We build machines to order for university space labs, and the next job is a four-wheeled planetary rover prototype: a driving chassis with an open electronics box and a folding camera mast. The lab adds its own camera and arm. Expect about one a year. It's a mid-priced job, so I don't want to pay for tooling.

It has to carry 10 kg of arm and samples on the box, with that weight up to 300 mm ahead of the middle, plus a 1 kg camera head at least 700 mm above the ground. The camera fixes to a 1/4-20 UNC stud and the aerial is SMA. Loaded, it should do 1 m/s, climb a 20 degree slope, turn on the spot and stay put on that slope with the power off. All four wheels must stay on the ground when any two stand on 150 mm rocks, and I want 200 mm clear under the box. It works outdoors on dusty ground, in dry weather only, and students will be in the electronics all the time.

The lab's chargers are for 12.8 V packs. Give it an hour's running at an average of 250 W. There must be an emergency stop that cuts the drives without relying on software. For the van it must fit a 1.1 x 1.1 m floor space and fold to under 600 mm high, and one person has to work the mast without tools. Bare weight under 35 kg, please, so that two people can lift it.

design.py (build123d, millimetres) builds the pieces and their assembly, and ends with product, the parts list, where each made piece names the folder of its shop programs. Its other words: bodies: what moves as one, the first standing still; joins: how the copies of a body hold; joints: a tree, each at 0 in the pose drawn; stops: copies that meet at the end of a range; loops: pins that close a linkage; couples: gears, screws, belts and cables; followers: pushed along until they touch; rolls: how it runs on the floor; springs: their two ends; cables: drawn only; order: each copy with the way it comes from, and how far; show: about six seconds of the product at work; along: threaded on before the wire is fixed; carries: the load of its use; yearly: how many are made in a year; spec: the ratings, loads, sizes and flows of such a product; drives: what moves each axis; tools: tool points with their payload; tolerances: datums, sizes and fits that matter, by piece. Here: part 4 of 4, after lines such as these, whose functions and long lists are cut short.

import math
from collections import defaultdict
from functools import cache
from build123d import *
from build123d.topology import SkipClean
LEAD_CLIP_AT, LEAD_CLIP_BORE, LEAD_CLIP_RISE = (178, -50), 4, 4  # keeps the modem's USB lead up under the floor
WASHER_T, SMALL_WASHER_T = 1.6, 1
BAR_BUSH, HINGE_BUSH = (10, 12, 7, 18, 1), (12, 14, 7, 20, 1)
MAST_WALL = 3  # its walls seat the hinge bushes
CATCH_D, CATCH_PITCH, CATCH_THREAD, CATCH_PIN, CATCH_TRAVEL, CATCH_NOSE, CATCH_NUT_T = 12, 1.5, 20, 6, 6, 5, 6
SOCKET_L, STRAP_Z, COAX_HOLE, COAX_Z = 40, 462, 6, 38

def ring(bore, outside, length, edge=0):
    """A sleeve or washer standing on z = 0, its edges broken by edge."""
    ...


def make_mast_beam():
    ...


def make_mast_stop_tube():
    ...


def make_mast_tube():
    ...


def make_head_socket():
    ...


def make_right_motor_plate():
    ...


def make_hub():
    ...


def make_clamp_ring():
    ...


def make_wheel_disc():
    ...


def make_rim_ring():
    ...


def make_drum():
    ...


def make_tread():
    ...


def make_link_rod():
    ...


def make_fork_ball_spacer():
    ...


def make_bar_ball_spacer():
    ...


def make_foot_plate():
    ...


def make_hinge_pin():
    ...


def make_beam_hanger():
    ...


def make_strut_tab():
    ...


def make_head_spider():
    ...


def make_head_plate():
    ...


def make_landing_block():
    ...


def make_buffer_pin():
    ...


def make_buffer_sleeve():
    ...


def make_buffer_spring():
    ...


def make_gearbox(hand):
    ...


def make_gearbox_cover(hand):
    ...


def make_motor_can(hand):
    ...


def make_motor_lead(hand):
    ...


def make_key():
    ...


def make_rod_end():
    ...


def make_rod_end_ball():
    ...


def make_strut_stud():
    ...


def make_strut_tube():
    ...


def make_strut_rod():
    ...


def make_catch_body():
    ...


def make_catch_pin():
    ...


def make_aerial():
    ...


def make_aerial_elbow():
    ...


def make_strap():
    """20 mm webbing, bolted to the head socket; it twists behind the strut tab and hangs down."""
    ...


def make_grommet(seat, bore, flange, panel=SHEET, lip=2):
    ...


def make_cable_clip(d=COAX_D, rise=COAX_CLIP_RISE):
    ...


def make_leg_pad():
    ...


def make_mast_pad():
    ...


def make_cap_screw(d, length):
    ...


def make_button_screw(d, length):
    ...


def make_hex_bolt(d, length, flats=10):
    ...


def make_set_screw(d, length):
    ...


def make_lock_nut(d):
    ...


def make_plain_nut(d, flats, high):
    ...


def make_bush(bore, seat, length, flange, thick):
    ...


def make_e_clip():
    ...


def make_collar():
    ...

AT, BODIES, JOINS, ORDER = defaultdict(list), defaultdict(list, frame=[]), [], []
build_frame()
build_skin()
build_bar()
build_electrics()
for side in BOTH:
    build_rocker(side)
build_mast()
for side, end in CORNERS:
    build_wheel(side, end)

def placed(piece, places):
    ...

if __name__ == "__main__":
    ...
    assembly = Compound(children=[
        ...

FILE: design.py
        *placed(make_key(), AT["Key"]),  # Key
        *placed(make_right_motor_plate(), AT["Right motor plate"]),  # Right motor plate
        *placed(make_gearbox(1), AT["Right gearbox"]),  # Right gearbox
        *placed(make_gearbox_cover(1), AT["Right gearbox cover"]),  # Right gearbox cover
        *placed(make_motor_can(1), AT["Right motor can"]),  # Right motor can
        *placed(make_motor_lead(1), AT["Right motor lead"]),  # Right motor lead
        *placed(make_link_rod(), AT["Link rod"]),  # Link rod
        *placed(make_plain_nut(6, 10, 3), AT["Thin nut M6"]),  # Thin nut M6
        *placed(make_rod_end(), AT["Rod end"]),  # Rod end
        *placed(make_rod_end_ball(), AT["Rod end ball"]),  # Rod end ball
        *placed(make_fork_ball_spacer(), AT["Fork ball spacer"]),  # Fork ball spacer
        *placed(make_bar_ball_spacer(), AT["Bar ball spacer"]),  # Bar ball spacer
        *placed(make_collar(), AT["Collar"]),  # Collar
        *placed(make_set_screw(6, 8), AT["Set screw M6x8 with nylon patch"]),  # Set screw M6x8 with nylon patch
        *placed(make_button_screw(6, 30), AT["Button screw M6x30"]),  # Button screw M6x30
        AT["Beam hanger"][0] * make_beam_hanger(),  # Beam hanger-1
        AT["Mast beam"][0] * make_mast_beam(),  # Mast beam-1
        AT["Button screw M6x65"][0] * make_button_screw(6, 65),  # Button screw M6x65-1
        AT["Foot plate"][0] * make_foot_plate(),  # Foot plate-1
        AT["Catch body"][0] * make_catch_body(),  # Catch body-1
        AT["Catch pin"][0] * make_catch_pin(),  # Catch pin-1
        AT["Catch nut"][0] * make_plain_nut(CATCH_D, 18, CATCH_NUT_T),  # Catch nut-1
        AT["Mast stop tube"][0] * make_mast_stop_tube(),  # Mast stop tube-1
        *placed(ring(6.4, 18, WASHER_T), AT["Large washer M6"]),  # Large washer M6
        AT["Button screw M6x35 with nylon patch"][0] * make_button_screw(6, 35),  # Button screw M6x35 with nylon patch-1
        AT["Mast pad"][0] * make_mast_pad(),  # Mast pad-1
        AT["Leg pad"][0] * make_leg_pad(),  # Leg pad-1
        AT["Cable clip"][0] * make_cable_clip(),  # Cable clip-1
        AT["Lead clip"][0] * make_cable_clip(LEAD_CLIP_BORE, LEAD_CLIP_RISE),  # Lead clip-1
        AT["Head spider"][0] * make_head_spider(),  # Head spider-1
        AT["Head socket"][0] * make_head_socket(),  # Head socket-1
        AT["Head plate"][0] * make_head_plate(),  # Head plate-1
        AT["Landing block"][0] * make_landing_block(),  # Landing block-1
        *placed(make_cap_screw(5, 20), AT["Cap screw M5x20 with nylon patch"]),  # Cap screw M5x20 with nylon patch
        *placed(make_cap_screw(5, 10), AT["Cap screw M5x10 with nylon patch"]),  # Cap screw M5x10 with nylon patch
        AT["Camera stud"][0] * make_hex_bolt(6.35, 25.4, 11.1),  # Camera stud-1
        *placed(make_plain_nut(6.35, 11.1, 5.6), AT["Camera nut"]),  # Camera nut
        AT["Aerial elbow"][0] * make_aerial_elbow(),  # Aerial elbow-1
        AT["Aerial"][0] * make_aerial(),  # Aerial-1
        AT["Mast tube"][0] * make_mast_tube(),  # Mast tube-1
        *placed(make_bush(*HINGE_BUSH), AT["Hinge bush"]),  # Hinge bush
        AT["Mast grommet"][0] * make_grommet(COAX_HOLE, 4, 8, MAST_WALL, 1),  # Mast grommet-1
        AT["Strut tab"][0] * make_strut_tab(),  # Strut tab-1
        *placed(make_hex_bolt(6, 35), AT["Hexagon bolt M6x35"]),  # Hexagon bolt M6x35
        AT["Strap"][0] * make_strap(),  # Strap-1
        AT["Hexagon bolt M6x40"][0] * make_hex_bolt(6, 40),  # Hexagon bolt M6x40-1
        AT["Hinge pin"][0] * make_hinge_pin(),  # Hinge pin-1
        *placed(make_button_screw(6, 12), AT["Button screw M6x12 with nylon patch"]),  # Button screw M6x12 with nylon patch
        *placed(make_strut_stud(), AT["Strut stud"]),  # Strut stud
        AT["Strut tube"][0] * make_strut_tube(),  # Strut tube-1
        AT["Strut rod"][0] * make_strut_rod(),  # Strut rod-1
        AT["Buffer spring"][0] * make_buffer_spring(),  # Buffer spring-1
        AT["Buffer pin"][0] * make_buffer_pin(),  # Buffer pin-1
        AT["Buffer sleeve"][0] * make_buffer_sleeve(),  # Buffer sleeve-1
        AT["E-clip"][0] * make_e_clip(),  # E-clip-1
        *placed(make_wheel_disc(), AT["Wheel disc"]),  # Wheel disc
        *placed(make_drum(), AT["Drum"]),  # Drum
        *placed(make_rim_ring(), AT["Rim ring"]),  # Rim ring
        *placed(make_tread(), AT["Tread"]),  # Tread
        *placed(make_hub(), AT["Hub"]),  # Hub
        *placed(make_clamp_ring(), AT["Clamp ring"]),  # Clamp ring
        *placed(make_cap_screw(5, 30), AT["Cap screw M5x30 with nylon patch"]),  # Cap screw M5x30 with nylon patch
        *placed(make_set_screw(5, 6), AT["Set screw M5x6 with nylon patch"]),  # Set screw M5x6 with nylon patch
        *placed(ring(8.4, 16, WASHER_T), AT["Washer M8"]),  # Washer M8
        *placed(make_lock_nut(8), AT["Lock nut M8"]),  # Lock nut M8
    ])
